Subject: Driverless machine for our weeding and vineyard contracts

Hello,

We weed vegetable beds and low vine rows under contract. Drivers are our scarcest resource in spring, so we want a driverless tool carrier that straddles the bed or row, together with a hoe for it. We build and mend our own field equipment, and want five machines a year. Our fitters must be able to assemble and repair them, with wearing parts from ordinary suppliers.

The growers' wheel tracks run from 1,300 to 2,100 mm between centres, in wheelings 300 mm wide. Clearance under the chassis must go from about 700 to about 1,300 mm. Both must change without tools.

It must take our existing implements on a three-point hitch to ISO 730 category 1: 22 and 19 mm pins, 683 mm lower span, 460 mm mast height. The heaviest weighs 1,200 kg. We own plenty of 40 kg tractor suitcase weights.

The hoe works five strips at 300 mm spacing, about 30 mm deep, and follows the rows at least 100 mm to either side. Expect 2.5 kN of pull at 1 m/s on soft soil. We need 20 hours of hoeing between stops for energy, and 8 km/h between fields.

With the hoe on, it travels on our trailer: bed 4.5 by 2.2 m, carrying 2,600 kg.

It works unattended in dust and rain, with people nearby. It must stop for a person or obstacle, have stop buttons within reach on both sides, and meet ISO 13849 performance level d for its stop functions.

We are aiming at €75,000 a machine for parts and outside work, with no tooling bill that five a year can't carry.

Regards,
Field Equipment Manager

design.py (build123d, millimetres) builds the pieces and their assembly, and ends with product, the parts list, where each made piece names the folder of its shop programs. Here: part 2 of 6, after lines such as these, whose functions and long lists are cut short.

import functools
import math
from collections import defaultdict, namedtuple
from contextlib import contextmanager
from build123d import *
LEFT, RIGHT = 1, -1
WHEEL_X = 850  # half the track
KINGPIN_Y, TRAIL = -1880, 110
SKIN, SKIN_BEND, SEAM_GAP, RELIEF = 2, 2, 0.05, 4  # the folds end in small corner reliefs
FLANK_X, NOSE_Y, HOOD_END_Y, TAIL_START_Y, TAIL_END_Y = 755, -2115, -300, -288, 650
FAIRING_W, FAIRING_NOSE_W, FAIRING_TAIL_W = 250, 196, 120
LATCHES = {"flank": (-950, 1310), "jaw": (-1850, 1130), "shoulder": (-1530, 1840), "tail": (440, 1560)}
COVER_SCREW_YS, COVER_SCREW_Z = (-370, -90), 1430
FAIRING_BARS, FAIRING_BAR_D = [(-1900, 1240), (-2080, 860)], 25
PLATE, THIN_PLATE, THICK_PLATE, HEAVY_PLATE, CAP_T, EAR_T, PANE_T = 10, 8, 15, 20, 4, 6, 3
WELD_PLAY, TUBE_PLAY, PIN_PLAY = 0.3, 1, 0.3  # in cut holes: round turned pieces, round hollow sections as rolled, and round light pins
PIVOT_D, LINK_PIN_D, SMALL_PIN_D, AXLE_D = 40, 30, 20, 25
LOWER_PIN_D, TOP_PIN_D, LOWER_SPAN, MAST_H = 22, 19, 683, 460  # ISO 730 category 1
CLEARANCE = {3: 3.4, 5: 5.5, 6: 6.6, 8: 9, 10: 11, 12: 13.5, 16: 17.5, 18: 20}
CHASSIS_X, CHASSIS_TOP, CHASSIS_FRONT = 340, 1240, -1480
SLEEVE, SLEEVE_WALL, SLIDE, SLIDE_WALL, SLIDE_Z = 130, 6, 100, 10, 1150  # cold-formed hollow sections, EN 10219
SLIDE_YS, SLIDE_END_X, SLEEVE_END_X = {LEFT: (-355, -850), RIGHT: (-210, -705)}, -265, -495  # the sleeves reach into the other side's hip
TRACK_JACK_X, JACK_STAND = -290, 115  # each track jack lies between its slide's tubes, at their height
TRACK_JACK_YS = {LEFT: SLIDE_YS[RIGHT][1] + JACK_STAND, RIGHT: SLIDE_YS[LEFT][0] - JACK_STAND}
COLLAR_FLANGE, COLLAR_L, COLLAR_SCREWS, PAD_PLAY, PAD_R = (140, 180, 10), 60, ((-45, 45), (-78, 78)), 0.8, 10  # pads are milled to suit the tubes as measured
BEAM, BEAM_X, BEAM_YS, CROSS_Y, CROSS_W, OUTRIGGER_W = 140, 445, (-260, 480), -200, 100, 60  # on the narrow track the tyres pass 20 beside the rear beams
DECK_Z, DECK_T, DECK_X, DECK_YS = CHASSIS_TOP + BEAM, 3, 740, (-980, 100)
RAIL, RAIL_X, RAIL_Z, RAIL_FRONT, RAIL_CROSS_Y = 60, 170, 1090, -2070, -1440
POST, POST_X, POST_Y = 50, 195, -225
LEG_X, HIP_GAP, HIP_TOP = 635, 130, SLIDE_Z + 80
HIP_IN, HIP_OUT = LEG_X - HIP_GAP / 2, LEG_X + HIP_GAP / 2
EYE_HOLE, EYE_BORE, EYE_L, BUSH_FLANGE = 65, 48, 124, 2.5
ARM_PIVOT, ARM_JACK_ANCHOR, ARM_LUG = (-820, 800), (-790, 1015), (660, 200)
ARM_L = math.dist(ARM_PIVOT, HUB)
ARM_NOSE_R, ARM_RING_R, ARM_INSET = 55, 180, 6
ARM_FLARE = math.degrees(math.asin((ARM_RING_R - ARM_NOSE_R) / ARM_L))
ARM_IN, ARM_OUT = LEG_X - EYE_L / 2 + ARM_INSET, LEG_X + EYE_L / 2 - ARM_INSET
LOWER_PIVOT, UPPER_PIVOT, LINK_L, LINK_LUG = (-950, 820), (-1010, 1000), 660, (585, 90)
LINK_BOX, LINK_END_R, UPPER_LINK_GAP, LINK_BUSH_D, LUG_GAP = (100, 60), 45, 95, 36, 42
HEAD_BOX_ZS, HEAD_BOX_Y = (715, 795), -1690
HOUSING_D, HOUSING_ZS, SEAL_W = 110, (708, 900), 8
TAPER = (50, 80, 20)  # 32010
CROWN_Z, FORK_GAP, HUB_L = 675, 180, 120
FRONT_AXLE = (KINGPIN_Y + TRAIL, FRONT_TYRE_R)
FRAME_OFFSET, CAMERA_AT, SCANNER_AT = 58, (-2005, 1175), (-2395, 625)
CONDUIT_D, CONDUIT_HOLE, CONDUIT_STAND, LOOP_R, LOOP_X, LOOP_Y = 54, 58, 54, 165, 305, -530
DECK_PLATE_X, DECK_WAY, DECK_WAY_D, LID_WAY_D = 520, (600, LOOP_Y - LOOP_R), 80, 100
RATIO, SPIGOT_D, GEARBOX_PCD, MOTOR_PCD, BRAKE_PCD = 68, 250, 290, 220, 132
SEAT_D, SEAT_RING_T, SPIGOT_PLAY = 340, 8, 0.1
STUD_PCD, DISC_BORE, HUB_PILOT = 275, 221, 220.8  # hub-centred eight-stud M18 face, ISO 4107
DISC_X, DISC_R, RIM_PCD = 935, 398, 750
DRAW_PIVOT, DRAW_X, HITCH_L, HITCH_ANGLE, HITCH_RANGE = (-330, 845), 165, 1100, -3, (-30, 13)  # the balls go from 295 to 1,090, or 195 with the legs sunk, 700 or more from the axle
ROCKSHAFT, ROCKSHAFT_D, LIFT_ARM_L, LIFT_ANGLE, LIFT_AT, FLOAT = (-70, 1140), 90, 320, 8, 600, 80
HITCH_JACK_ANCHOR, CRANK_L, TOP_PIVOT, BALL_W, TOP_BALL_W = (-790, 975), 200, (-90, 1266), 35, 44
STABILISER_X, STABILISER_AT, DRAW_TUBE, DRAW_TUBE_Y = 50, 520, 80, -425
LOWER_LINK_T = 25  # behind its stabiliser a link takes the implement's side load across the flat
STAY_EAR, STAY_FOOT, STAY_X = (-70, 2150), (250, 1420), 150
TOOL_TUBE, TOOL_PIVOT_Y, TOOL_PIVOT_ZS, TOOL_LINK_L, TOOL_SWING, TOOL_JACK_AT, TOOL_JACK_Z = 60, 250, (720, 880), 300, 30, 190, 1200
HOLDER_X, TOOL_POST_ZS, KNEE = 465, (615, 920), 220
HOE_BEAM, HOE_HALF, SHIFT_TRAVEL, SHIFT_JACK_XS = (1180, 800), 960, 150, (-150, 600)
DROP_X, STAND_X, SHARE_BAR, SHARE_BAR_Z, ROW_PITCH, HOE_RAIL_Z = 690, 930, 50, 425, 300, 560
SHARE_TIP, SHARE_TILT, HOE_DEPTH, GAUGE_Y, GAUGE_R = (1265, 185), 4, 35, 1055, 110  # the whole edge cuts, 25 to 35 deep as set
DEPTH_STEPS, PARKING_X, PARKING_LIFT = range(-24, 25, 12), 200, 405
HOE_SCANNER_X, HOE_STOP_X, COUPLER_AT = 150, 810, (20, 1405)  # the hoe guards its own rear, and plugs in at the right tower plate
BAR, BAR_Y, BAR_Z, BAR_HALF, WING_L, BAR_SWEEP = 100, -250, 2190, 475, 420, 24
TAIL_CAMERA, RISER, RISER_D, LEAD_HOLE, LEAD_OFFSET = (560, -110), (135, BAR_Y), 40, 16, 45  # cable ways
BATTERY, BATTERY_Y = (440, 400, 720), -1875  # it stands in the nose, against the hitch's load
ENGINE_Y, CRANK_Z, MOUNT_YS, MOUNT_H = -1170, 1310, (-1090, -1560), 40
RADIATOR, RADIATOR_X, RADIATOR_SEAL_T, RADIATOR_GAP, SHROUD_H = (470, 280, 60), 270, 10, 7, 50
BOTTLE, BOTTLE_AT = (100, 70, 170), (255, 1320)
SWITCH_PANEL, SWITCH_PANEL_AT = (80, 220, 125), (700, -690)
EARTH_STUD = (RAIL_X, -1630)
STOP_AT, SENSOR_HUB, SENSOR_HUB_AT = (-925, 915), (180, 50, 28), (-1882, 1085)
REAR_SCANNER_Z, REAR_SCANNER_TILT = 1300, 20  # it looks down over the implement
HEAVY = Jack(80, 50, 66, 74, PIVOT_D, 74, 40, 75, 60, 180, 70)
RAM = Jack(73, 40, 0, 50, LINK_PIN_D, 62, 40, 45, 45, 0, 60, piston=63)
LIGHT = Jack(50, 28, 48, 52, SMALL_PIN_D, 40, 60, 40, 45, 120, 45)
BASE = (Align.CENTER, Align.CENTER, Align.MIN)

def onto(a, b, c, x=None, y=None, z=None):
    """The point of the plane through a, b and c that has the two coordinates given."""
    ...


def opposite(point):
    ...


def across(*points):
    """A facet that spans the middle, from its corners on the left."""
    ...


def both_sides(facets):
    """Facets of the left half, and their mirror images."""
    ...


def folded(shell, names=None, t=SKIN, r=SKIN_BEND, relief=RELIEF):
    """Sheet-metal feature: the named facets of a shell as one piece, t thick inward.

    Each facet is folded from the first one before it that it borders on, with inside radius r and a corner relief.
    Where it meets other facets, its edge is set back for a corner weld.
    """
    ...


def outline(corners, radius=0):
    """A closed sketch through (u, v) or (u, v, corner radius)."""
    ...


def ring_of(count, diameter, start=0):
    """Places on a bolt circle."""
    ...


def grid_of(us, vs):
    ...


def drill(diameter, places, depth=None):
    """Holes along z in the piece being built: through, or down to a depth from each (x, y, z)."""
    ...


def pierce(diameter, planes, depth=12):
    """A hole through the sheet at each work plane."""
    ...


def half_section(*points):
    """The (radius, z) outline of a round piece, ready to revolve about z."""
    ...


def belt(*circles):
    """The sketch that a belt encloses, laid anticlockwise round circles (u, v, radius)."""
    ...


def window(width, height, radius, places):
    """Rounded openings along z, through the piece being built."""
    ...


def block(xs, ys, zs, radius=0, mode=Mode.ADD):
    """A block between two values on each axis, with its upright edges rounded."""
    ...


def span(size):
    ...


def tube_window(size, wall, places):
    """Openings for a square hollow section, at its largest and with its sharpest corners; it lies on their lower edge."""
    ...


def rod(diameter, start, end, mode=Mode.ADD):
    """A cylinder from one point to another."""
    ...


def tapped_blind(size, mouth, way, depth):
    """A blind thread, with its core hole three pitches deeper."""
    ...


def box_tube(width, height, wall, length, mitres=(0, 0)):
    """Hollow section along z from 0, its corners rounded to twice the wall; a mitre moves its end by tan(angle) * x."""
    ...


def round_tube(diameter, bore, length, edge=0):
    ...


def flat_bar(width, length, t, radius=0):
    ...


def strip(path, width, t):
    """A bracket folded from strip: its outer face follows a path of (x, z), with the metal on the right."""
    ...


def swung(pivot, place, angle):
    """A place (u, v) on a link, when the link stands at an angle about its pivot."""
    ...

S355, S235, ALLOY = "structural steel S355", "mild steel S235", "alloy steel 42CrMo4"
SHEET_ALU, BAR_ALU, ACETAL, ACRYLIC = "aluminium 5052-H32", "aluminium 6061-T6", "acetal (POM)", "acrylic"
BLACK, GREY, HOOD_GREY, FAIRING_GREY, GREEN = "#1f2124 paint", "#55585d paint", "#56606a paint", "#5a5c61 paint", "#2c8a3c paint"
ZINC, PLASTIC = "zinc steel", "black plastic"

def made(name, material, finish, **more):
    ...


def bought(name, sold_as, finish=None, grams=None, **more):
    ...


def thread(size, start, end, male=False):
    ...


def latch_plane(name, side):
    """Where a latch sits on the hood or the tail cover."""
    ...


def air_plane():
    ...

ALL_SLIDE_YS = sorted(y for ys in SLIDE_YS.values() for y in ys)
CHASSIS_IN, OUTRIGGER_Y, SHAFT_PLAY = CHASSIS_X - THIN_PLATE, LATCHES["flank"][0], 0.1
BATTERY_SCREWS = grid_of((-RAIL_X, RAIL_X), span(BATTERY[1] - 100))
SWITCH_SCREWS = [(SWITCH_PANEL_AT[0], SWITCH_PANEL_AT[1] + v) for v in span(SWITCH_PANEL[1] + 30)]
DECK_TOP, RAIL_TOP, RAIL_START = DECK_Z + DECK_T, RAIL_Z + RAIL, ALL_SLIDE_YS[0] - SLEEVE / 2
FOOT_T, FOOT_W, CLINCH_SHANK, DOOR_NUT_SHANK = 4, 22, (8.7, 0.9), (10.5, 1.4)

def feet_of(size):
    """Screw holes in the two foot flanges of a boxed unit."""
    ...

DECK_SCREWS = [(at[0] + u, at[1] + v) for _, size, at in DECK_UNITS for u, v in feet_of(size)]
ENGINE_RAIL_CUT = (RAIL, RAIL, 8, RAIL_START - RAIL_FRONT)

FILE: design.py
@made("Engine rail", S355, BLACK)
def make_engine_rail():
    """Along z from its front end, y upward."""
    with BuildPart() as rail:
        add(box_tube(*ENGINE_RAIL_CUT))
        for y in (*MOUNT_YS, EARTH_STUD[1]):
            rod(8, (0, 0, y - RAIL_FRONT), (0, RAIL, y - RAIL_FRONT), Mode.SUBTRACT)
        for _, v in BATTERY_SCREWS[:2]:
            rod(CLEARANCE[12], (0, -RAIL, BATTERY_Y + v - RAIL_FRONT), (0, RAIL, BATTERY_Y + v - RAIL_FRONT), Mode.SUBTRACT)
    return rail.part


@made("Deck", S235, BLACK)
def make_deck():
    """Soft enough for its clinch nuts."""
    with BuildPart() as deck:
        extrude(outline(across((0, DECK_YS[0]), (DECK_X, DECK_YS[0], 20), (DECK_X, DECK_YS[1], 20), (270, DECK_YS[1], 20),
                               (240, CROSS_Y - 115, 20))[1:-1]), DECK_T)
        drill(DECK_WAY_D, [DECK_WAY, opposite(DECK_WAY)])
        window(24, SWITCH_PANEL[1] - 16, 10, [SWITCH_PANEL_AT])  # for the switch panel's sockets
        drill(CLEARANCE[8], SWITCH_SCREWS)
        drill(CLINCH_SHANK[0], DECK_SCREWS)
    return deck.part


TRAY_Z, TRAY_T, TRAY_RIM = HIP_TOP + CONDUIT_STAND - CONDUIT_D / 2, 3, 35


@made("Conduit tray", S235, BLACK)
def make_conduit_tray():
    """Stands on both side plates. Both conduits lie on it, and its turned-down ends keep them off the plates' edges."""
    x, reach = CHASSIS_X - 2, LOOP_R + CONDUIT_D / 2 + 12
    front, rear = (x, LOOP_Y - reach, TRAY_Z), (x, LOOP_Y + reach, TRAY_Z)

    def flange(a, b, z):
        return [a, b, (*b[:2], z), (*a[:2], z)]

    shell = {"floor": across(front, rear), **both_sides({"lip": flange(rear, front, CHASSIS_TOP)}),
             "front rim": flange(front, opposite(front), TRAY_Z + TRAY_RIM), "rear rim": flange(opposite(rear), rear, TRAY_Z + TRAY_RIM)}
    with BuildPart() as tray:
        add(folded(shell, t=TRAY_T, r=3, relief=6))
        drill(40, [(side * TRACK_JACK_X, y, TRAY_Z) for side, y in TRACK_JACK_YS.items()], TRAY_T)  # for the track jacks' pins; they drain it too
    return tray.part


@made("Conduit plate", S235, BLACK)
def make_conduit_plate():
    """Holds one end of a conduit, which passes along z. On the wide track its round top passes under the hood's edge."""
    r = CONDUIT_HOLE / 2 + 6
    with BuildPart() as plate:
        extrude(outline([(-r, -CONDUIT_STAND), (r, -CONDUIT_STAND), (r, 0), (-r, 0)]), CAP_T)
        rod(2 * r, (0, 0, 0), (0, 0, CAP_T))
        drill(CONDUIT_HOLE, [(0, 0)])
    return plate.part


SADDLE, SADDLE_AT = (110, 40, 30, 3), 200  # width, height, length and sheet; the way along the arm


@made("Cable saddle", S235, BLACK)
def make_cable_saddle():
    """A hoop on z = 0; the leg's cables pass along y, and are strapped to it at the end of their free loop."""
    width, height, length, t = SADDLE
    return strip([(-width / 2, 0), (-width / 2, height), (width / 2, height), (width / 2, 0)], length, t)


def radiator_plane():
    """The radiator's underside; its shroud lies against the hood, with a seal between."""
    return air_plane().offset(-SKIN - RADIATOR_GAP - SHROUD_H - RADIATOR[2])


def radiator_post_top():
    plane = radiator_plane().offset(-PLATE)
    return Vector(onto(plane.origin, plane.origin + plane.x_dir, plane.origin + plane.y_dir, RADIATOR_X, OUTRIGGER_Y))


def radiator_post_cut():
    return (POST, POST, 3, radiator_post_top().Z - DECK_TOP, (0, air_plane().z_dir.get_angle(Vector(0, 0, 1))))


@made("Radiator post", S355, BLACK)
def make_radiator_post():
    return box_tube(*radiator_post_cut())


SCANNER_SEAT, SHELF_SCREWS = 60, [(-22, 0), (22, 0)]


@made("Scanner bracket", S355, GREY)
def make_scanner_bracket():
    """On a rear beam's cap or the share bar: its shelf lies along x from the origin, and its leg hangs down."""
    with BuildPart() as bracket:
        add(strip([swung((0, 0), (50, 0), REAR_SCANNER_TILT - 90), (0, 0), (SCANNER_SEAT + 35, 0)], 70, EAR_T))
        drill(CLEARANCE[5], [(SCANNER_SEAT + v, u) for u, v in SHELF_SCREWS])
    return bracket.part


@made("Cover bracket", S355, BLACK)
def make_cover_bracket():
    """Stands on the deck, with its outer face at x = 0."""
    with BuildPart() as bracket:
        add(strip([(0, COVER_SCREW_Z - DECK_TOP + 20), (0, 0), (-60, 0)], 50, THIN_PLATE))
        rod(8, (-THIN_PLATE, 0, COVER_SCREW_Z - DECK_TOP), (0, 0, COVER_SCREW_Z - DECK_TOP), Mode.SUBTRACT)
    return bracket.part


@made("Tail bracket", S355, BLACK)
def make_tail_bracket():
    """Stands on a rear beam, with its outer face at x = 0."""
    height, reach = LATCHES["tail"][1] - DECK_Z, FLANK_X - SKIN - BEAM_X
    with BuildPart() as bracket:
        add(strip([(0, height + 25), (0, height - 45), (60 - reach, 0), (-20 - reach, 0)], 50, THIN_PLATE))
        rod(8, (-THIN_PLATE, 0, height), (0, 0, height), Mode.SUBTRACT)
    return bracket.part


STAY_BACK, BOTTLE_SCREWS = 35, [(0, v) for v in span(BOTTLE[2] + 24)]


def bottle_plane():
    """On the back of the left shoulder stay."""
    return Plane((BOTTLE_AT[0], latch_plane("shoulder", LEFT).offset(-SKIN).origin.Y + STAY_BACK, BOTTLE_AT[1]), x_dir=(-1, 0, 0), z_dir=(0, 1, 0))


def hood_stay(name, foot):
    """A blade across the robot, from the side of an engine rail to a tab behind a latch on the left."""
    seat = latch_plane(name, LEFT).offset(-SKIN)
    y = seat.origin.Y + STAY_BACK
    along = Vector(0, 1, 0).cross(seat.z_dir).normalized()
    along *= math.copysign(1, along.Z)
    away = along.cross(seat.z_dir)
    away *= -math.copysign(1, away.Y)
    fold = seat.origin + away * ((y - seat.origin.Y) / away.Y)
    low, high, x = fold - along * 25, fold + along * 25, RAIL_X + RAIL / 2
    blade = [(x, y, RAIL_Z + 10), *((u, y, v) for u, v in foot), tuple(low), tuple(high), (x, y, RAIL_TOP + (high.Z - RAIL_TOP) * (name == "shoulder") - 10)]
    shell = {"blade": blade[::-1], "tab": [tuple(low), tuple(high), tuple(high + away * 62), tuple(low + away * 62)]}
    with BuildPart() as stay:
        add(folded(shell, t=THIN_PLATE, r=12, relief=1))
        pierce(8, [seat])
    return stay.part


SHOULDER_STAY = ("shoulder", [(RAIL_X + 100, RAIL_Z + 60)])


@made("Left shoulder stay", S355, BLACK)
def make_left_shoulder_stay():
    with BuildPart() as stay:
        add(hood_stay(*SHOULDER_STAY))
        pierce(6, [bottle_plane().shift_origin(bottle_plane().from_local_coords((*at, 0))) for at in BOTTLE_SCREWS])
    return stay.part


@made("Right shoulder stay", S355, BLACK)
def make_right_shoulder_stay():
    return mirror(hood_stay(*SHOULDER_STAY), Plane.YZ)


@made("Left jaw stay", S355, BLACK)
def make_left_jaw_stay():
    return hood_stay("jaw", [])


@made("Right jaw stay", S355, BLACK)
def make_right_jaw_stay():
    return mirror(make_left_jaw_stay(), Plane.YZ)


BAR_POST_CUT = (POST, POST, 3, BAR_Z - PLATE - DECK_Z)


@made("Bar post", S355, GREY)
def make_bar_post():
    return box_tube(*BAR_POST_CUT)


@made("Post cap", S355, GREY)
def make_post_cap():
    with BuildPart() as cap:
        add(flat_bar(POST - 2, POST - 2, PLATE, 5))
        drill(8, [(0, 0)])
    return cap.part


CROSS_BACK, MAST_HALF, COUPLER_SCREWS = CROSS_Y + CROSS_W / 2, TOP_BALL_W / 2 + 1, [(-54, 0), (54, 0)]


@made("Tower plate", S355, BLACK)
def make_tower_plate():
    """Anchors the top link and a stay of the light bar."""
    (y, z), (stay_y, stay_z) = TOP_PIVOT, STAY_FOOT
    with BuildPart() as plate:
        extrude(outline([(CROSS_BACK, z - 36), (y + 35, z - 36, 35), (y + 130, stay_z - 55, 80), (stay_y + 25, stay_z - 25, 20), (stay_y + 25, stay_z + 25, 20),
                         (CROSS_BACK, stay_z + 25, 40), (CROSS_Y - 35, DECK_Z + 30, 10), (CROSS_Y - 35, DECK_Z), (CROSS_BACK, DECK_Z)]), PLATE)
        drill(TOP_PIN_D + PIN_PLAY, [TOP_PIVOT])
        drill(8, [STAY_FOOT])
        drill(6, [(COUPLER_AT[0] + u, COUPLER_AT[1] + v) for u, v in COUPLER_SCREWS])
    return plate.part


@made("Anchor plate", S355, BLACK)
def make_anchor_plate():
    """Hangs under the two front sleeves, for the hitch jack."""
    (y, z), top, (front, back) = HITCH_JACK_ANCHOR, SLIDE_Z - SLEEVE / 2, (ALL_SLIDE_YS[0] - 55, ALL_SLIDE_YS[1] + 55)
    with BuildPart() as plate:
        extrude(outline([(front, top), (front, top - 25, 20), (y - 35, z - 45, 40), (y + 45, z - 45, 40), (y + 70, z + 55, 40), (back, top - 25, 15), (back, top)]), PLATE)
        drill(PIVOT_D, [HITCH_JACK_ANCHOR])
    return plate.part


DRAW_TUBE_CUT = (DRAW_TUBE, DRAW_TUBE, 5, 2 * CHASSIS_IN)


@made("Draw tube", S355, BLACK)
def make_draw_tube():
    return box_tube(*DRAW_TUBE_CUT)


@made("Draw lug", S355, BLACK)
def make_draw_lug():
    """For the lower links and their stabilisers; all eight are welded on a dummy shaft."""
    stand = DRAW_PIVOT[0] - DRAW_TUBE_Y - DRAW_TUBE / 2
    with BuildPart() as ear:
        extrude(belt((-32, -stand, 0), (32, -stand, 0), (0, 0, 30)), THICK_PLATE)
        drill(LOWER_PIN_D + PIN_PLAY, [(0, 0)])
    return ear.part


def lug(stand):
    """An ear for a light jack, with its pin at the origin."""
    with BuildPart() as ear:
        extrude(belt((-32, -stand, 0), (32, -stand, 0), (0, 0, 24)), PLATE)
        drill(SMALL_PIN_D + PIN_PLAY, [(0, 0)])
    return ear.part


@made("Sleeve lug", S355, BLACK)
def make_sleeve_lug():
    return lug(JACK_STAND - SLEEVE / 2)


@made("Slide lug", S355, BLACK)
def make_slide_lug():
    return lug(JACK_STAND - SLIDE / 2)


@made("Beam lug", S355, GREY)
def make_beam_lug():
    return lug(CHASSIS_TOP - TOOL_JACK_Z)


JACK_BOSS_RING = (60, PIVOT_D, (HIP_GAP - HEAVY.width - 1) / 2, 1)


@made("Jack boss", S355, BLACK)
def make_jack_boss():
    return round_tube(*JACK_BOSS_RING)


# ---------------------------------------------------------------- track slides

PAD = SLEEVE - 2 * SLEEVE_WALL - PAD_PLAY
SLIDE_L, CUP_FLOOR, CUP_VENT = HIP_OUT - SLIDE_END_X, 12, (0, -30)
GROOVE_D, GROOVE_X = 16, PAD / 2 + 5.5  # clears the sleeve's inner weld seam


@made("Slide collar", ACETAL, PLASTIC)
def make_slide_collar():
    """The wear bush in a sleeve's mouth, which also scrapes the tube; its flange bears at z = 0."""
    with BuildPart() as collar:
        block(span(COLLAR_FLANGE[0]), span(COLLAR_FLANGE[1]), (-COLLAR_FLANGE[2], 0), PAD_R)
        block(span(PAD), span(PAD), (0, COLLAR_L), PAD_R)
        block(span(SLIDE + PAD_PLAY), span(SLIDE + PAD_PLAY), (-COLLAR_FLANGE[2], COLLAR_L), PAD_R, Mode.SUBTRACT)
        drill(GROOVE_D, [(GROOVE_X, 0, COLLAR_L)], COLLAR_L)
        drill(CLEARANCE[8], grid_of(*COLLAR_SCREWS))
    return collar.part


@made("Slide cup", ACETAL, PLASTIC)
def make_slide_cup():
    """The wear pad on a slide's inner end; it also keeps the slide from coming out."""
    with BuildPart() as cup:
        block(span(PAD), span(PAD), (-CUP_FLOOR, COLLAR_L - CUP_FLOOR), PAD_R)
        block(span(SLIDE + PAD_PLAY), span(SLIDE + PAD_PLAY), (0, COLLAR_L), PAD_R, Mode.SUBTRACT)
        drill(GROOVE_D, [(GROOVE_X, 0)])
        drill(CLEARANCE[12], [(0, 0)])
        drill(CLEARANCE[10], [CUP_VENT])
    return cup.part


SLIDE_TUBE_CUT = (SLIDE, SLIDE, SLIDE_WALL, SLIDE_L)


@made("Slide tube", "high-strength steel S700MLH", BLACK)
def make_slide_tube():
    """Its running length is masked from the coat, and waxed."""
    return box_tube(*SLIDE_TUBE_CUT)


@made("Slide plug", S355, BLACK)
def make_slide_plug():
    """It lies on one wall of the tube's raw bore."""
    size = SLIDE - 2 * SLIDE_WALL - TUBE_PLAY
    with BuildPart() as plug:
        with Locations((0, -TUBE_PLAY / 2)):
            add(flat_bar(size, size, THICK_PLATE, SLIDE_WALL + 2))
        drill(12, [(0, 0)])
    return plug.part


HIP_RIB_H, HIP_WEB = 115, [(-894, 765), (-894, 1070), (-660, 1070)]
LID_L, LID_LIP = SLIDE_YS[LEFT][0] - SLIDE_YS[LEFT][1], 40
TOOL_PLATE_OUTLINE = [(-500, 1210, 15), (-910, 1190, 15), (-900, 1075, 15), (-735, 1070, 30), (-745, 870, 15), (-640, 800, 25), (-500, 925, 15)]
TOOL_PLATE_SCREWS = [(-560, 1170), (-595, 1060), (-690, 880), (-560, 940)]
STOP_SCREWS = [(-48, 0), (48, 0)]


def hip_plate(end):
    """Its pin holes are reamed through both plates after welding."""
    with BuildPart() as plate:
        extrude(outline([(end, HIP_TOP, 15), (-870, HIP_TOP, 30), (-925, HIP_TOP - 20, 30), (-1075, 1020, 50), (-1000, 745, 50), (-700, 740, 80), (-490, 880, 60), (end, 1040, 15)]), PLATE)
        drill(PIVOT_D, [ARM_PIVOT, ARM_JACK_ANCHOR, LOWER_PIVOT])
        drill(LINK_PIN_D, [UPPER_PIVOT])
    return plate.part


def inner_hip_plate(side):
    """Holds its own two tubes; on a narrow track the other side's sleeves pass through its notches."""
    with BuildPart() as plate:
        add(hip_plate(SLIDE_YS[side][0] + 70))
        tube_window(SLIDE, SLIDE_WALL, [(y, SLIDE_Z) for y in SLIDE_YS[side]])
        for y in (y for y in SLIDE_YS[-side] if y < SLIDE_YS[side][0]):
            reach = 150 * (y == ALL_SLIDE_YS[0])
            block((y - SLEEVE / 2 - 5 - reach, y + SLEEVE / 2 + 5), (SLIDE_Z - SLEEVE / 2 - 5, HIP_TOP + 20), (0, PLATE), 15, Mode.SUBTRACT)
    return plate.part


@made("Left hip plate", S355, BLACK)
def make_left_hip_plate():
    return inner_hip_plate(LEFT)


@made("Right hip plate", S355, BLACK)
def make_right_hip_plate():
    return inner_hip_plate(RIGHT)


@made("Outer hip plate", S355, BLACK)
def make_outer_hip_plate():
    with BuildPart() as plate:
        add(hip_plate(ALL_SLIDE_YS[-1] + 70))
        drill(8, [(y, SLIDE_Z - 30) for y in ALL_SLIDE_YS])  # vents and drains the slide tubes
        drill(10, TOOL_PLATE_SCREWS)
        drill(LEAD_HOLE, [STOP_AT])
        drill(6, [(STOP_AT[0] + u, STOP_AT[1] + v) for u, v in STOP_SCREWS])
    return plate.part


@made("Hip web", S355, BLACK)
def make_hip_web():
    """Boxes the two hip plates between the leg's pivots and the tubes, against the wheel's side load."""
    return strip(HIP_WEB, HIP_GAP, THIN_PLATE)


@made("Hip lid", S355, BLACK)
def make_hip_lid():
    """From one tube to the other, with a way for the cables."""
    with BuildPart() as lid:
        block(span(HIP_GAP), (-LID_L / 2, LID_L / 2 + LID_LIP), (0, THIN_PLATE))
        drill(LID_WAY_D, [(0, LOOP_Y - sum(SLIDE_YS[LEFT]) / 2)])
    return lid.part


@made("Hip rib", S355, BLACK)
def make_hip_rib():
    """Behind the track jack's lugs."""
    return flat_bar(HIP_GAP, HIP_RIB_H, THIN_PLATE)


@made("Tool plate", S355, GREY)
def make_tool_plate():
    """Takes vineyard tools between the wheels."""
    with BuildPart() as plate:
        extrude(outline(TOOL_PLATE_OUTLINE), PLATE)
        drill(CLEARANCE[10], TOOL_PLATE_SCREWS)
        drill(10, grid_of((-860, -780, -700), (1130,)) + [(-680, 980)])
    return plate.part


# ---------------------------------------------------------------- pins and bushes

PIN_SCREW = {PIVOT_D: 16, LINK_PIN_D: 12, AXLE_D: 12, LOWER_PIN_D: 8, SMALL_PIN_D: 8, TOP_PIN_D: 8}
SCREW_L, END_WASHER = {16: 30, 12: 25, 8: 16}, {16: (56, 5), 12: (44, 4), 8: (28, 3)}
PIN_HEAD, PIN_UNDER, END_PLAY = 6, 0.04, 0.5
LIGHT_GAP = LIGHT.width + 1
HIP_GRIP, LUG_GRIP, LIGHT_GRIP = (gap + 2 * PLATE + END_PLAY for gap in (HIP_GAP, LUG_GAP, LIGHT_GAP))
MAST_GRIP = 2 * (MAST_HALF + PLATE) + END_PLAY
FORK_GRIP = FORK_GAP + 2 * PLATE - END_PLAY  # short, so that its screw clamps the bearings
PINS = {"Pivot pin": (PIVOT_D, HIP_GRIP), "Link pin": (LINK_PIN_D, HIP_GRIP), "Arm pin": (PIVOT_D, LUG_GRIP), "Load pin": (LINK_PIN_D, LUG_GRIP),
        "Small pin": (SMALL_PIN_D, LIGHT_GRIP), "Front axle": (AXLE_D, FORK_GRIP), "Lift pin": (LOWER_PIN_D, MAST_GRIP), "Gauge axle": (SMALL_PIN_D, LIGHT.width + END_PLAY)}
# A flat on the head of each heavy pin lies against a keeper, so that it turns only in its bushes
HEAD_FLATS, KEEPER = {name: diameter / 2 + 1 for name, (diameter, _) in PINS.items() if diameter >= LINK_PIN_D}, (12, 26)


def pin_profile(name):
    diameter, length = PINS[name]
    r, head = (diameter - (0.01 if diameter == AXLE_D else PIN_UNDER)) / 2, diameter / 2 + 5
    return [(0, -PIN_HEAD), (head - 1, -PIN_HEAD), (head, 1 - PIN_HEAD), (head, 0), (r, 0), (r, length - 1), (r - 1, length), (0, length)]


def headed_pin(name):
    """Its head bears at z = 0; a washer and a screw in its end keep it in."""
    diameter, length = PINS[name]
    with BuildPart() as pin:
        revolve(half_section(*pin_profile(name)), Axis.Z)
        tapped_blind(PIN_SCREW[diameter], (0, 0, length), (0, 0, -1), SCREW_L[PIN_SCREW[diameter]])
        with Locations((0, 0, length)):  # the lathe's centre
            CounterSinkHole(1, (PIN_SCREW[diameter] + 1) / 2, PIN_SCREW[diameter], 60)
        if name in HEAD_FLATS:
            split(bisect_by=Plane.YZ.offset(HEAD_FLATS[name]), keep=Keep.BOTTOM)
    return pin.part


@made("Pivot pin", ALLOY, ZINC)
def make_pivot_pin():
    return headed_pin("Pivot pin")


@made("Link pin", ALLOY, ZINC)
def make_link_pin():
    return headed_pin("Link pin")


LOAD_PIN_SOCKET = (-14, 0, -PIN_HEAD - 6)


@bought("Load pin", "load measuring pin 30 x 62, 60 kN, 24 V CAN, IP67", "steel", 420, threads=[thread(12, (0, 0, LUG_GRIP), (0, 0, LUG_GRIP - SCREW_L[12]))])
def make_load_pin():
    """In each front jack's eye, it weighs that caster's load."""
    with BuildPart() as pin:
        add(headed_pin("Load pin"))
        rod(14, (0, 0, -PIN_HEAD), (0, 0, -PIN_HEAD - 12))
        rod(10, LOAD_PIN_SOCKET, (0, 0, LOAD_PIN_SOCKET[2]))
    return pin.part


@made("Small pin", ALLOY, ZINC)
def make_small_pin():
    return headed_pin("Small pin")


@made("Front axle", ALLOY, ZINC)
def make_front_axle():
    return headed_pin("Front axle")


@made("Lift pin", ALLOY, ZINC)
def make_lift_pin():
    return headed_pin("Lift pin")


@made("Arm pin", ALLOY, ZINC)
def make_arm_pin():
    return headed_pin("Arm pin")


@made("Gauge axle", S355, BLACK)
def make_gauge_axle():
    """Its head is welded to the gauge stem."""
    return headed_pin("Gauge axle")


@made("Keeper", S355, BLACK)
def make_keeper():
    return flat_bar(*KEEPER, EAR_T)


PIVOT_EYE_RING = (EYE_HOLE - WELD_PLAY, EYE_BORE, EYE_L, 1)


@made("Pivot eye", S355, BLACK)
def make_pivot_eye():
    return round_tube(*PIVOT_EYE_RING)


def flanged_bush(bore, outside, length, flange, flange_t):
    """Its flange bears at z = 0, and the body points to -z."""
    r, seat = bore / 2 + 0.02, outside / 2 + 0.03  # s6 in an H7 seat
    with BuildPart() as bush:
        revolve(half_section((r, flange_t), (r, -length), (seat - 0.5, -length), (seat, 0.5 - length), (seat, 0), (flange / 2, 0), (flange / 2, flange_t)), Axis.Z)
    return bush.part


@bought("Pivot bush", "flanged bronze bush 40 x 48 x 40, graphite plugged, ISO 4379", "bronze", material="phosphor bronze")
def make_pivot_bush():
    return flanged_bush(PIVOT_D, EYE_BORE, 37.5, 58, BUSH_FLANGE)


@bought("Link bush", "flanged bronze bush 30 x 36 x 17, graphite plugged, ISO 4379", "bronze", material="phosphor bronze")
def make_link_bush():
    return flanged_bush(LINK_PIN_D, LINK_BUSH_D, THICK_PLATE, 44, 2)


TOOL_BUSH_D = 24


@bought("Tool bush", "bronze bush 20 x 24 x 10, graphite plugged, ISO 4379", "bronze", material="phosphor bronze")
def make_tool_bush():
    return round_tube(TOOL_BUSH_D + 0.06, SMALL_PIN_D + 0.04, PLATE, 0.3)


# ---------------------------------------------------------------- rear arms

ARM_WEB_W, ARM_WEB_START, ARM_WEB_L = ARM_OUT - THICK_PLATE - ARM_IN - THIN_PLATE, 20, 790
ARM_WEB_FACE = ARM_NOSE_R - ARM_INSET


GEARBOX_SCREWS = ring_of(8, GEARBOX_PCD, 22.5)


@made("Outer arm plate", S355, BLACK)
def make_outer_arm_plate():
    """The gearbox's spigot passes clear through it."""
    with BuildPart() as plate:
        extrude(belt((0, 0, ARM_NOSE_R), (ARM_L, 0, ARM_RING_R)), THICK_PLATE)
        drill(EYE_HOLE, [(0, 0)])
        drill(SPIGOT_D + 6, [(ARM_L, 0)])
        drill(CLEARANCE[12], [(ARM_L + u, v) for u, v in GEARBOX_SCREWS])
        drill(110, [(520, 0)])
    return plate.part


@made("Gearbox seat", S355, BLACK)
def make_gearbox_seat():
    """A ring on the arm's outer plate. It is faced, bored H8 and drilled after welding, square to the arm's pivot, and its face and bore stay bare."""
    with BuildPart() as seat:
        add(round_tube(SEAT_D, SPIGOT_D, SEAT_RING_T))
        drill(CLEARANCE[12], GEARBOX_SCREWS)
    return seat.part


@made("Inner arm plate", S355, BLACK)
def make_inner_arm_plate():
    with BuildPart() as plate:
        extrude(belt((0, 0, ARM_NOSE_R), (ARM_L, 0, ARM_RING_R)), THIN_PLATE)
        drill(2 * ARM_RING_R - 36, [(ARM_L, 0)])
        split(bisect_by=Plane.YZ.offset(ARM_L - 70), keep=Keep.BOTTOM)
        drill(EYE_HOLE, [(0, 0)])
    return plate.part


@made("Arm web", S355, BLACK)
def make_arm_web():
    return flat_bar(ARM_WEB_L, ARM_WEB_W, PLATE)


@made("Arm lug", S355, BLACK)
def make_arm_lug():
    """Stands on the upper web, with its pin at the origin."""
    stand = swung((0, 0), ARM_LUG, -ARM_FLARE)[1] - ARM_WEB_FACE
    with BuildPart() as ear:
        extrude(belt((-55, -stand, 0), (105, -stand, 0), (0, 0, 42)), PLATE)
        drill(PIVOT_D, [(0, 0)])
    return ear.part


# ---------------------------------------------------------------- front links and swivel heads


@made("Link cheek", S355, BLACK)
def make_link_cheek():
    with BuildPart() as cheek:
        extrude(belt((0, 0, LINK_END_R), (LINK_L, 0, LINK_END_R)), THIN_PLATE)
        drill(EYE_HOLE, [(0, 0), (LINK_L, 0)])
    return cheek.part


LINK_BOX_CUT = (*LINK_BOX, 8, LINK_L - 2 * LINK_END_R)


@made("Link box", S355, BLACK)
def make_link_box():
    return box_tube(*LINK_BOX_CUT)


@made("Link lug", S355, BLACK)
def make_link_lug():
    stand = LINK_LUG[1] - LINK_BOX[1] / 2
    with BuildPart() as ear:
        extrude(belt((-28, -stand, 0), (50, -stand, 0), (0, 0, 32)), PLATE)
        drill(LINK_PIN_D, [(0, 0)])
    return ear.part


@made("Upper link", S355, BLACK)
def make_upper_link():
    with BuildPart() as link:
        extrude(belt((0, 0, 32), (LINK_L, 0, 32)), THICK_PLATE)
        drill(LINK_BUSH_D, [(0, 0), (LINK_L, 0)])
    return link.part


JACK_SPACER_L = (UPPER_LINK_GAP - RAM.width - 1) / 2
JACK_SPACER_RING = (41, LINK_PIN_D + 1, JACK_SPACER_L)


@made("Jack spacer", S235, ZINC)
def make_jack_spacer():
    return round_tube(*JACK_SPACER_RING)

LINK_SPACER_RING = (41, LINK_PIN_D + 1, UPPER_LINK_GAP - 1)


@made("Link spacer", S235, ZINC)
def make_link_spacer():
    return round_tube(*LINK_SPACER_RING)


HEAD_LOWER, HEAD_UPPER = ((y - LINK_L, z) for y, z in (LOWER_PIVOT, UPPER_PIVOT))
HEAD_TIE_Y, HEAD_TIE_H, HEAD_WEB_H = -1725, 170, HEAD_BOX_ZS[1] - HEAD_BOX_ZS[0] - 2 * PLATE
HEAD_PLAN = [(HIP_IN - PLATE, HEAD_BOX_Y), (770, HEAD_BOX_Y, 20), (WHEEL_X + 78, KINGPIN_Y + 55, 30), (WHEEL_X + 78, KINGPIN_Y - 80, 10),
             (WHEEL_X - 45, KINGPIN_Y - 80, 30), (HIP_IN - PLATE, HEAD_BOX_Y - 72)]
HEAD_WEBS = [((660, -1700), 0), ((835, -1765), -42), ((680, -1835), -37)]


@made("Head cheek", S355, BLACK)
def make_head_cheek():
    with BuildPart() as cheek:
        extrude(outline([(HEAD_LOWER[0] + 50, HEAD_LOWER[1] - 45, 30), (HEAD_LOWER[0] + 50, HEAD_LOWER[1] + 40, 30), (HEAD_UPPER[0] + 35, HEAD_UPPER[1] + 42, 30),
                         (HEAD_TIE_Y - 15, HEAD_UPPER[1] + 42, 40), (HEAD_TIE_Y - 25, HEAD_BOX_ZS[1]), (HEAD_BOX_Y, HEAD_BOX_ZS[1]), (HEAD_BOX_Y, HEAD_BOX_ZS[0]),
                         (HEAD_BOX_Y + 50, HEAD_BOX_ZS[0], 20)]), PLATE)
        drill(PIVOT_D, [HEAD_LOWER])
        drill(LINK_PIN_D, [HEAD_UPPER])
    return cheek.part


@made("Head plate", S355, BLACK)
def make_head_plate():
    with BuildPart() as plate:
        extrude(outline(HEAD_PLAN), PLATE)
        drill(HOUSING_D + WELD_PLAY, [(WHEEL_X, KINGPIN_Y)])
    return plate.part


@made("Head web", S355, BLACK)
def make_head_web():
    return flat_bar(170, HEAD_WEB_H, THIN_PLATE)


@made("Head tie", S355, BLACK)
def make_head_tie():
    return flat_bar(HIP_GAP, HEAD_TIE_H, THIN_PLATE)


HOUSING_L, ENCODER_PCD = HOUSING_ZS[1] - HOUSING_ZS[0], 95
LOWER_SEAT, UPPER_SEAT = SEAL_W + 2 + TAPER[2], TAPER[2] + 2
HOUSING_BORE = [(TAPER[1] / 2 + 1, 0), (TAPER[1] / 2, 1), (TAPER[1] / 2, LOWER_SEAT), (36, LOWER_SEAT), (36, HOUSING_L - UPPER_SEAT),
                (TAPER[1] / 2, HOUSING_L - UPPER_SEAT), (TAPER[1] / 2, HOUSING_L - 1), (TAPER[1] / 2 + 1, HOUSING_L)]


@made("Swivel housing", S355, BLACK)
def make_swivel_housing():
    """Seats for two 32010 taper roller bearings and a lip seal."""
    r = HOUSING_D / 2
    with BuildPart() as housing:
        revolve(half_section(*HOUSING_BORE, (r - 1, HOUSING_L), (r, HOUSING_L - 1), (r, 1), (r - 1, 0)), Axis.Z)
        for u, v in ring_of(3, ENCODER_PCD):
            tapped_blind(5, (u, v, HOUSING_L), (0, 0, -1), 11)
    return housing.part


KINGPIN_SHOULDER = HOUSING_ZS[0] + LOWER_SEAT - TAPER[2] - CROWN_Z
KINGPIN_NUT = HOUSING_ZS[1] - UPPER_SEAT + TAPER[2] - CROWN_Z
KINGPIN_L, KINGPIN_THREAD, SEAL_LAND, CROWN_HOLE, CENTRE_HOLE = KINGPIN_NUT + 14, 16, 60, 66, 5
KINGPIN_PROFILE = [(0, 0), (CROWN_HOLE / 2 - 1, 0), (CROWN_HOLE / 2, 1), (CROWN_HOLE / 2, HEAVY_PLATE), (39, HEAVY_PLATE), (39, HEAVY_PLATE + 9),
                   (SEAL_LAND / 2, HEAVY_PLATE + 9), (SEAL_LAND / 2, KINGPIN_SHOULDER - 1), (SEAL_LAND / 2 - 1, KINGPIN_SHOULDER), (TAPER[0] / 2, KINGPIN_SHOULDER),
                   (TAPER[0] / 2, KINGPIN_L - 1.5), (TAPER[0] / 2 - 1.5, KINGPIN_L), (CENTRE_HOLE / 2, KINGPIN_L),
                   (0, KINGPIN_L - CENTRE_HOLE / 2 / math.tan(math.radians(30)))]


@made("Kingpin", ALLOY, GREY, threads=[thread(TAPER[0], (0, 0, KINGPIN_L), (0, 0, KINGPIN_L - KINGPIN_THREAD), True)])
def make_kingpin():
    with BuildPart() as kingpin:
        revolve(half_section(*KINGPIN_PROFILE), Axis.Z)
    return kingpin.part


@made("Fork crown", S355, GREY)
def make_fork_crown():
    with BuildPart() as crown:
        add(flat_bar(FORK_GAP + 2 * PLATE + 12, 220, HEAVY_PLATE, 10))
        drill(CROWN_HOLE + WELD_PLAY, [(0, 0)])
    return crown.part


@made("Fork cheek", S355, GREY)
def make_fork_cheek():
    y, z = FRONT_AXLE
    with BuildPart() as cheek:
        extrude(outline([(KINGPIN_Y - 100, CROWN_Z), (y - 110, z - 55, 45), (y + 60, z - 55, 45), (KINGPIN_Y + 100, CROWN_Z)]), PLATE)
        drill(AXLE_D + PIN_PLAY, [FRONT_AXLE])
    return cheek.part


BEARING = (25, 52, 15)  # 6205, sealed on both sides
HUB_SPACER_RING = (33, AXLE_D + 0.4, HUB_L - 2 * BEARING[2], 0.5)


@made("Hub spacer", S235, ZINC)
def make_hub_spacer():
    return round_tube(*HUB_SPACER_RING)


FORK_SPACER_RING = (33, AXLE_D + 0.4, (FORK_GAP - HUB_L) / 2, 0.5)


@made("Fork spacer", S235, ZINC)
def make_fork_spacer():
    return round_tube(*FORK_SPACER_RING)


SHELF_T, SHELF_L = 6, 70


@made("Sensor frame", S355, BLACK)
def make_sensor_frame():
    """Stands on the head inside the fairing."""
    foot = HEAD_BOX_ZS[1]
    with BuildPart() as frame:
        extrude(outline([(KINGPIN_Y + 30, foot), (KINGPIN_Y - 80, foot), (-2200, 730, 60), (-2335, SCANNER_AT[1] - 15, 10), (-2435, SCANNER_AT[1] - 15, 10),
                         (-2435, 690, 30), (-2160, 930, 60), (-2045, 1130, 20), (-2045, 1180, 10), (-1960, 1275, 15), (KINGPIN_Y + 30, 1275, 15)]), PLATE)
        extrude(outline([(-1915, 880), (-2020, 880), (-2050, 970), (-1985, 1110), (-1915, 1110)], 25), PLATE, mode=Mode.SUBTRACT)
        drill(FAIRING_BAR_D + WELD_PLAY, FAIRING_BARS)
        drill(6, [(SENSOR_HUB_AT[0] + v, SENSOR_HUB_AT[1] + u) for u, v in feet_of(SENSOR_HUB)])
    return frame.part


@made("Sensor shelf", S355, BLACK)
def make_sensor_shelf():
    with BuildPart() as shelf:
        add(flat_bar(2 * FRAME_OFFSET, SHELF_L, SHELF_T))
        drill(CLEARANCE[5], SHELF_SCREWS)
    return shelf.part


@made("Fairing bar", S355, BLACK)
def make_fairing_bar():
    length = FAIRING_W - 2 * SKIN
    with BuildPart() as bar:
        Cylinder(FAIRING_BAR_D / 2, length, align=BASE)
        tapped_blind(8, (0, 0, 0), (0, 0, 1), 18)
        tapped_blind(8, (0, 0, length), (0, 0, -1), 18)
    return bar.part


@made("Wheel disc", S355, "#6b6a6a paint")
def make_wheel_disc():
    with BuildPart() as disc:
        Cylinder(DISC_R, PLATE, align=BASE)
        drill(700, ring_of(8, 2 * DISC_R + 700 - 44, 22.5))  # shallow scallops between the rim's lugs
        drill(DISC_BORE, [(0, 0)])
        drill(CLEARANCE[18], ring_of(8, STUD_PCD, 22.5))
        drill(CLEARANCE[16], ring_of(8, RIM_PCD))
    return disc.part


# ---------------------------------------------------------------- hitch

BALL, LIFT_FORK, LIFT_EYE = swung(DRAW_PIVOT, (HITCH_L, 0), HITCH_ANGLE), swung(DRAW_PIVOT, (LIFT_AT, 0), HITCH_ANGLE), swung(ROCKSHAFT, (LIFT_ARM_L, 0), LIFT_ANGLE)
MAST, CRANK_ANGLE = (BALL[0], BALL[1] + MAST_H), LIFT_ANGLE - 90
BALL_X, BALL_TAB, ROCKSHAFT_HALF = LOWER_SPAN / 2 + 1 + BALL_W / 2, 70, 326
SPLAY = math.atan2(BALL_X - DRAW_X, HITCH_L)
LOWER_LINK_L, LIFT_X, LIFT_ROD_L, TOP_LINK_L = HITCH_L / math.cos(SPLAY), DRAW_X + LIFT_AT * math.tan(SPLAY), math.dist(LIFT_EYE, LIFT_FORK), math.dist(TOP_PIVOT, MAST)
ACROSS_LINK = Vector(math.sin(SPLAY), 0, math.cos(SPLAY))  # the hitch's pins, as a splayed link sees them
HITCH_SHAFT_L = 2 * CHASSIS_X + END_PLAY
ROCKSHAFT_RING = (ROCKSHAFT_D, EYE_HOLE, 2 * ROCKSHAFT_HALF)


@made("Rockshaft", S355, BLACK)
def make_rockshaft():
    return round_tube(*ROCKSHAFT_RING)


def through_shaft(diameter, under=0):
    size = PIN_SCREW[diameter]
    with BuildPart() as shaft:
        Cylinder((diameter - under) / 2, HITCH_SHAFT_L, align=BASE)
        tapped_blind(size, (0, 0, 0), (0, 0, 1), SCREW_L[size])
        tapped_blind(size, (0, 0, HITCH_SHAFT_L), (0, 0, -1), SCREW_L[size])
    return shaft.part


@made("Hitch shaft", "hardened shaft steel", "steel")
def make_hitch_shaft():
    """Ground under size like the pins, to run in the rockshaft's pressed bushes."""
    return through_shaft(PIVOT_D, PIN_UNDER)


@made("Draw shaft", "hardened shaft steel", "steel")
def make_draw_shaft():
    return through_shaft(LOWER_PIN_D)


def lower_link_blank():
    """Along x from its front ball, between the tabs of its two ball ends; z points outboard."""
    with BuildPart() as link:
        extrude(outline([(BALL_TAB, -30), (LIFT_AT, -48, 500), (LOWER_LINK_L - BALL_TAB, -30), (LOWER_LINK_L - BALL_TAB, 30), (LIFT_AT, 48, 500), (BALL_TAB, 30)]), LOWER_LINK_T / 2, both=True)
        drill(CLEARANCE[16], [(STABILISER_AT, 0)])
    return link.part


@made("Lower link", S355, BLACK)
def make_lower_link():
    hole = Vector(LIFT_AT / math.cos(SPLAY), 0, 0)
    with BuildPart() as link:
        add(lower_link_blank())
        rod(LOWER_PIN_D + 0.5, hole - ACROSS_LINK * LOWER_LINK_T, hole + ACROSS_LINK * LOWER_LINK_T, Mode.SUBTRACT)
    return link.part


@made("Lift arm", S355, BLACK)
def make_lift_arm():
    with BuildPart() as arm:
        extrude(belt((0, 0, 66), (LIFT_ARM_L, 0, 30)), PLATE)
        drill(ROCKSHAFT_D + TUBE_PLAY, [(0, TUBE_PLAY / 2)])
        drill(LOWER_PIN_D + PIN_PLAY, [(LIFT_ARM_L, 0)])
    return arm.part


@made("Hitch crank", S355, BLACK)
def make_hitch_crank():
    """Bowed, to reach under the rear sleeve when the hitch is down."""
    with BuildPart() as crank:
        extrude(belt((0, 0, 66), (CRANK_L, 0, 44), (CRANK_L / 2, 50, 55)), PLATE)
        extrude(outline([(94, 2, 20), (-6, -98), (194, -98)]), PLATE, mode=Mode.SUBTRACT)
        drill(ROCKSHAFT_D + TUBE_PLAY, [(0, TUBE_PLAY / 2)])
        drill(PIVOT_D, [(CRANK_L, 0)])
    return crank.part


# ---------------------------------------------------------------- tool holders

HANGER_FOOT, CLAMP, CLAMP_L, TOOL_HOLE = TOOL_PIVOT_ZS[0] - 35, 80, 80, SMALL_PIN_D
TOOL_HANGER_CUT, TOOL_POST_CUT = (TOOL_TUBE, 80, 5, CHASSIS_TOP - HANGER_FOOT), (TOOL_TUBE, TOOL_TUBE, 5, TOOL_POST_ZS[1] - TOOL_POST_ZS[0])
TOOL_CLAMP_CUT, CLAMP_SCREWS = (CLAMP, CLAMP, 8, CLAMP_L), (-20, 20)
TOOL_BOX_AT, TOOL_BOX_CUT = (105, -60), (120, TOOL_TUBE, 4, LIGHT_GAP)
HANGER_BRACE_CUT = (TOOL_TUBE, 40, 4, KNEE * math.sqrt(2), (45, -45))


def pivot_tube(cut, foot):
    with BuildPart() as tube:
        add(box_tube(*cut))
        for z in TOOL_PIVOT_ZS:
            rod(TOOL_HOLE, (-TOOL_TUBE, 0, z - foot), (TOOL_TUBE, 0, z - foot), Mode.SUBTRACT)
    return tube.part


@made("Tool hanger", S355, GREY)
def make_tool_hanger():
    return pivot_tube(TOOL_HANGER_CUT, HANGER_FOOT)


@made("Hanger brace", S355, GREY)
def make_hanger_brace():
    """A knee between hanger and beam, against a plough's draught."""
    return box_tube(*HANGER_BRACE_CUT)


@made("Tool post", S355, GREEN)
def make_tool_post():
    return pivot_tube(TOOL_POST_CUT, TOOL_POST_ZS[0])


@made("Tool link", S355, GREEN)
def make_tool_link():
    with BuildPart() as link:
        extrude(belt((0, 0, 26), (TOOL_LINK_L, 0, 26)), PLATE)
        drill(TOOL_BUSH_D, [(0, 0), (TOOL_LINK_L, 0)])
    return link.part


@made("Tool arm", S355, GREEN)
def make_tool_arm():
    """A lower link; the two are welded to a box, and take a plough's side load together."""
    u, v = TOOL_BOX_AT
    with BuildPart() as arm:
        extrude(belt((0, 0, 30), *((u + end, v - 5, 32) for end in span(TOOL_BOX_CUT[0] - 50)), (TOOL_LINK_L, 0, 30)), PLATE)
        drill(TOOL_BUSH_D, [(0, 0), (TOOL_LINK_L, 0)])
        drill(TOOL_HOLE, [(TOOL_JACK_AT, 0)])
    return arm.part


@made("Tool box", S355, GREEN)
def make_tool_box():
    return box_tube(*TOOL_BOX_CUT)


@made("Tool clamp", S355, GREEN)
def make_tool_clamp():
    """A socket for a plough's 60 mm hollow bar, with two clamp screws in weld nuts."""
    with BuildPart() as clamp:
        add(box_tube(*TOOL_CLAMP_CUT))
        for z in CLAMP_SCREWS:
            rod(CLEARANCE[12], (0, 0, CLAMP_L / 2 + z), (CLAMP, 0, CLAMP_L / 2 + z), Mode.SUBTRACT)
        rod(CLEARANCE[12], (0, 0, CLAMP_L / 2), (0, CLAMP, CLAMP_L / 2), Mode.SUBTRACT)  # drains the post
    return clamp.part



CLEVIS_XS, HOE_TUBE = (LOWER_SPAN / 2 - PLATE, LOWER_SPAN / 2 + 2 * MAST_HALF), 90
HOE_SLEEVE_HALF, HOE_CROSS = CLEVIS_XS[1] + PLATE, (BALL[0] + 95, HOE_BEAM[1])
BRACE_FOOT, BRACE_TOP, BRACE = (275, HOE_CROSS[1] + HOE_TUBE / 2), (MAST_HALF + PLATE, MAST[1] - 70), 60
BRACE_LEAN = math.degrees(math.atan2(BRACE_FOOT[0] - BRACE_TOP[0], BRACE_TOP[1] - BRACE_FOOT[1]))
DROP, DROP_TOP, HOE_BOLT_ZS = 60, HOE_BEAM[1] + SLIDE / 2, (HOE_BEAM[1] - 22, HOE_BEAM[1] + 22)
SHARE_BAR_Y, STAND_FOOT, GAUGE_AXLE = HOE_BEAM[0] + SLIDE / 2 + DROP / 2, 635, (GAUGE_Y, SHARE_TIP[1] + HOE_DEPTH + GAUGE_R)
SHARE_T, SHARE_SCREWS, HOE_BOLT_XS = 5, (85, 125), (-STAND_X, -DROP_X, DROP_X, STAND_X)
BEAM_SLEEVE_RING, DROP_SLEEVE_RING, SLEEVE_HOLE = (20, 14, SLIDE), (20, 14, DROP), 20 + WELD_PLAY
HOE_BEAM_CUT, HOE_STAND_CUT = (SLIDE, SLIDE, 5, 2 * HOE_HALF), (DROP, DROP, 4, DROP_TOP - STAND_FOOT)
HOE_DROP_CUT, HOE_RAIL_CUT = (DROP, DROP, 4, DROP_TOP - SHARE_BAR_Z - SHARE_BAR / 2), (DROP, DROP, 4, 2 * DROP_X - DROP)
HOE_SLEEVE_CUT, HOE_CROSS_CUT = (SLEEVE, SLEEVE, SLEEVE_WALL, 2 * HOE_SLEEVE_HALF), (HOE_TUBE, HOE_TUBE, 5, 2 * HOE_SLEEVE_HALF)
RAIL_PAD, RAIL_PAD_SCREWS = (50, 64, 30), [(0, -16), (0, 16)]
RAIL_PAD_YS = [SHARE_BAR_Y + v for v in span(DROP + PAD_PLAY + RAIL_PAD[0])]
CLAMP_U, CLAMP_PIVOT, CLAMP_SHEAR = (-45, 32), 45, (38, 62)  # a bar clamp's U-bolt, its M12 bolt and its M6 shear bolt
LEG_Y, LEG_FOOT_Z, LEG_L = HOE_CROSS[0] + HOE_TUBE / 2 + DROP / 2, SHARE_TIP[1] + PARKING_LIFT + EAR_T, 660
PARKING_LEG_CUT, LEG_SOCKET_CUT = (50.8, 50.8, 3, LEG_L), (DROP, DROP, 4, HOE_TUBE)  # a 2 inch tube slides in the socket


@made("Hoe sleeve", S355, GREEN)
def make_hoe_sleeve():
    return box_tube(*HOE_SLEEVE_CUT)


@made("Hoe cross", S355, GREEN)
def make_hoe_cross():
    """The foot of the hitch triangle, which is welded to the hoe and has no quick latch."""
    return box_tube(*HOE_CROSS_CUT)


def clevis_plate(end, half):
    """From a lower ball back over the cross tube, to an end of that half height."""
    z = HOE_CROSS[1]
    with BuildPart() as plate:
        extrude(belt((*BALL, 34), (HOE_CROSS[0] - 45, z - 45, 17), (end, z - half, 17), (end, z + half, 17), (HOE_CROSS[0] - 45, z + 45, 17)), PLATE)
        tube_window(HOE_TUBE, 5, [HOE_CROSS])
        drill(LOWER_PIN_D + PIN_PLAY, [BALL])
    return plate.part


@made("Hoe clevis", S355, GREEN)
def make_hoe_clevis():
    return clevis_plate(HOE_CROSS[0] + 45, 46)


@made("Hoe spar", S355, GREEN)
def make_hoe_spar():
    """Its tail forks over the hoe's rail, which takes the draught's twist off the beam's collars."""
    (y, z), (front, back), foot = HOE_BEAM, (at + side * RAIL_PAD[0] / 2 for at, side in zip(RAIL_PAD_YS, (-1, 1))), HOE_RAIL_Z - RAIL_PAD[1] / 2
    with BuildPart() as spar:
        add(clevis_plate(y + 63, 78))
        extrude(outline([(y - 80, z - 60), (front, foot + 90, 80), (front, foot, 8), (back, foot, 8), (back, foot + 90, 40), (y + 78, z - 90), (y + 78, z - 60)]), PLATE)
        window(DROP + 10, 2 * DROP + 20, 15, [(SHARE_BAR_Y, foot)])
        tube_window(SLEEVE, SLEEVE_WALL, [HOE_BEAM])
        window(130, 70, 30, [((HOE_CROSS[0] + y) / 2 - 10, z)])
        drill(8, [(y + u, z + v) for u, v in grid_of(*COLLAR_SCREWS)])
        drill(10, [(at + u, HOE_RAIL_Z + v) for at in RAIL_PAD_YS for u, v in RAIL_PAD_SCREWS])
    return spar.part


@made("Rail pad", ACETAL, PLASTIC)
def make_rail_pad():
    with BuildPart() as pad:
        add(flat_bar(*RAIL_PAD))
        drill(CLEARANCE[10], RAIL_PAD_SCREWS)
    return pad.part


@made("Hoe rail", S355, BLACK)
def make_hoe_rail():
    return box_tube(*HOE_RAIL_CUT)


def pinned_tube(cut, heights):
    with BuildPart() as tube:
        add(box_tube(*cut))
        for z in heights:
            rod(TOP_PIN_D + 1, (-DROP, 0, z), (DROP, 0, z), Mode.SUBTRACT)
    return tube.part


@made("Leg socket", S355, GREEN)
def make_leg_socket():
    return pinned_tube(LEG_SOCKET_CUT, [HOE_TUBE / 2])


@made("Parking leg", S355, BLACK)
def make_parking_leg():
    """Drawn stowed; pinned in its upper hole, it stands level with the shares' points."""
    return pinned_tube(PARKING_LEG_CUT, [HOE_CROSS[1] - LEG_FOOT_Z + lift for lift in (0, PARKING_LIFT)])


@made("Leg foot", S355, BLACK)
def make_leg_foot():
    with BuildPart() as foot:
        add(flat_bar(90, 90, EAR_T, 15))
        drill(10, [(0, 0)])  # drains the leg
    return foot.part


HOE_BRACE_CUT = (BRACE, BRACE, 4, math.dist(BRACE_FOOT, BRACE_TOP), (-BRACE_LEAN, 90 - BRACE_LEAN))


@made("Hoe brace", S355, GREEN)
def make_hoe_brace():
    return box_tube(*HOE_BRACE_CUT)


@made("Hoe mast", S355, GREEN)
def make_hoe_mast():
    y, z = HOE_CROSS[0], BRACE_TOP[1]
    with BuildPart() as mast:
        extrude(belt((*MAST, 32), (y - 30, z - 60, 15), (y + 30, z - 60, 15), (y + 30, z + 70, 15)), PLATE)
        drill(TOP_PIN_D + PIN_PLAY, [MAST])
    return mast.part


@made("Mast block", S355, GREEN)
def make_mast_block():
    return flat_bar(2 * MAST_HALF, 120, PLATE)


@made("Hoe beam", S355, GREEN)
def make_hoe_beam():
    """Along z from its right end; x points to the rear and y upward."""
    with BuildPart() as beam:
        add(box_tube(*HOE_BEAM_CUT))
        for x, z in grid_of(HOE_BOLT_XS, HOE_BOLT_ZS):
            rod(SLEEVE_HOLE, (-SLIDE, z - HOE_BEAM[1], HOE_HALF + x), (SLIDE, z - HOE_BEAM[1], HOE_HALF + x), Mode.SUBTRACT)
        for u, v in STOP_SCREWS:
            rod(6, (0, v, HOE_HALF + HOE_STOP_X + u), (SLIDE, v, HOE_HALF + HOE_STOP_X + u), Mode.SUBTRACT)
    return beam.part


def hanging_tube(cut):
    with BuildPart() as tube:
        add(box_tube(*cut))
        for z in (cut[3] - DROP_TOP + z for z in HOE_BOLT_ZS):
            rod(SLEEVE_HOLE, (0, -DROP, z), (0, DROP, z), Mode.SUBTRACT)
    return tube.part


@made("Hoe drop", S355, BLACK)
def make_hoe_drop():
    return hanging_tube(HOE_DROP_CUT)


@made("Hoe stand", S355, GREEN)
def make_hoe_stand():
    return hanging_tube(HOE_STAND_CUT)


@made("Beam sleeve", S355, GREEN)
def make_beam_sleeve():
    return round_tube(*BEAM_SLEEVE_RING)


@made("Drop sleeve", S355, GREEN)
def make_drop_sleeve():
    return round_tube(*DROP_SLEEVE_RING)


SHARE_BAR_CUT = (SHARE_BAR, SHARE_BAR, 4, 2 * DROP_X + DROP + 20)


@made("Share bar", S355, BLACK)
def make_share_bar():
    return box_tube(*SHARE_BAR_CUT)


@made("Bar clamp", S355, BLACK)
def make_bar_clamp():
    """Its foot lies on the share bar at z = 0, and a tine or a gauge stem on its face at x = 0."""
    with BuildPart() as clamp:
        add(strip([(0, CLAMP_SHEAR[1] + 14), (0, 0), (CLAMP_U[0] - 20, 0)], 100, THIN_PLATE))
        drill(CLEARANCE[12], [(CLAMP_U[0], v) for v in span(2 * CLAMP_U[1])])
        for size, v, z in ((12, 0, CLAMP_PIVOT), (6, *CLAMP_SHEAR), (6, -CLAMP_SHEAR[0], CLAMP_SHEAR[1])):
            rod(CLEARANCE[size], (-THIN_PLATE, v, z), (0, v, z), Mode.SUBTRACT)
    return clamp.part


@made("Tine", S355, BLACK)
def make_tine():
    """At 1.7 kN on its share, the M6 bolt shears and it swings back."""
    y, z = SHARE_BAR_Y + SHARE_BAR / 2, SHARE_BAR_Z
    toe, heel = (swung(SHARE_TIP, (u, SHARE_T), SHARE_TILT) for u in (SHARE_SCREWS[0] - 25, SHARE_SCREWS[1] + 40))
    normal = swung((0, 0), (0, 1), SHARE_TILT)
    with BuildPart() as tine:
        extrude(outline([toe, heel, (y + 135, z - 80, 80), (y + 70, z + 26, 25), (y + 20, z + 26, 20), (y + 20, z - 45, 20), (y + 75, z - 130, 40),
                         (*swung(SHARE_TIP, (SHARE_SCREWS[0] - 15, 40), SHARE_TILT), 10)]), THICK_PLATE)
        drill(CLEARANCE[12], [(y + CLAMP_PIVOT, z)])
        drill(CLEARANCE[6], [(y + CLAMP_SHEAR[1], z - CLAMP_SHEAR[0])])
        for u in SHARE_SCREWS:
            tapped_blind(8, (*swung(SHARE_TIP, (u, SHARE_T), SHARE_TILT), THICK_PLATE / 2), (*normal, 0), 18)
    return tine.part


SHARE_OUTLINE, SHARE_BEVEL, SHARE_LAND = [(0, 0), (150, -90), (185, -80), (160, 0), (185, 80), (150, 90)], 25, 0.5
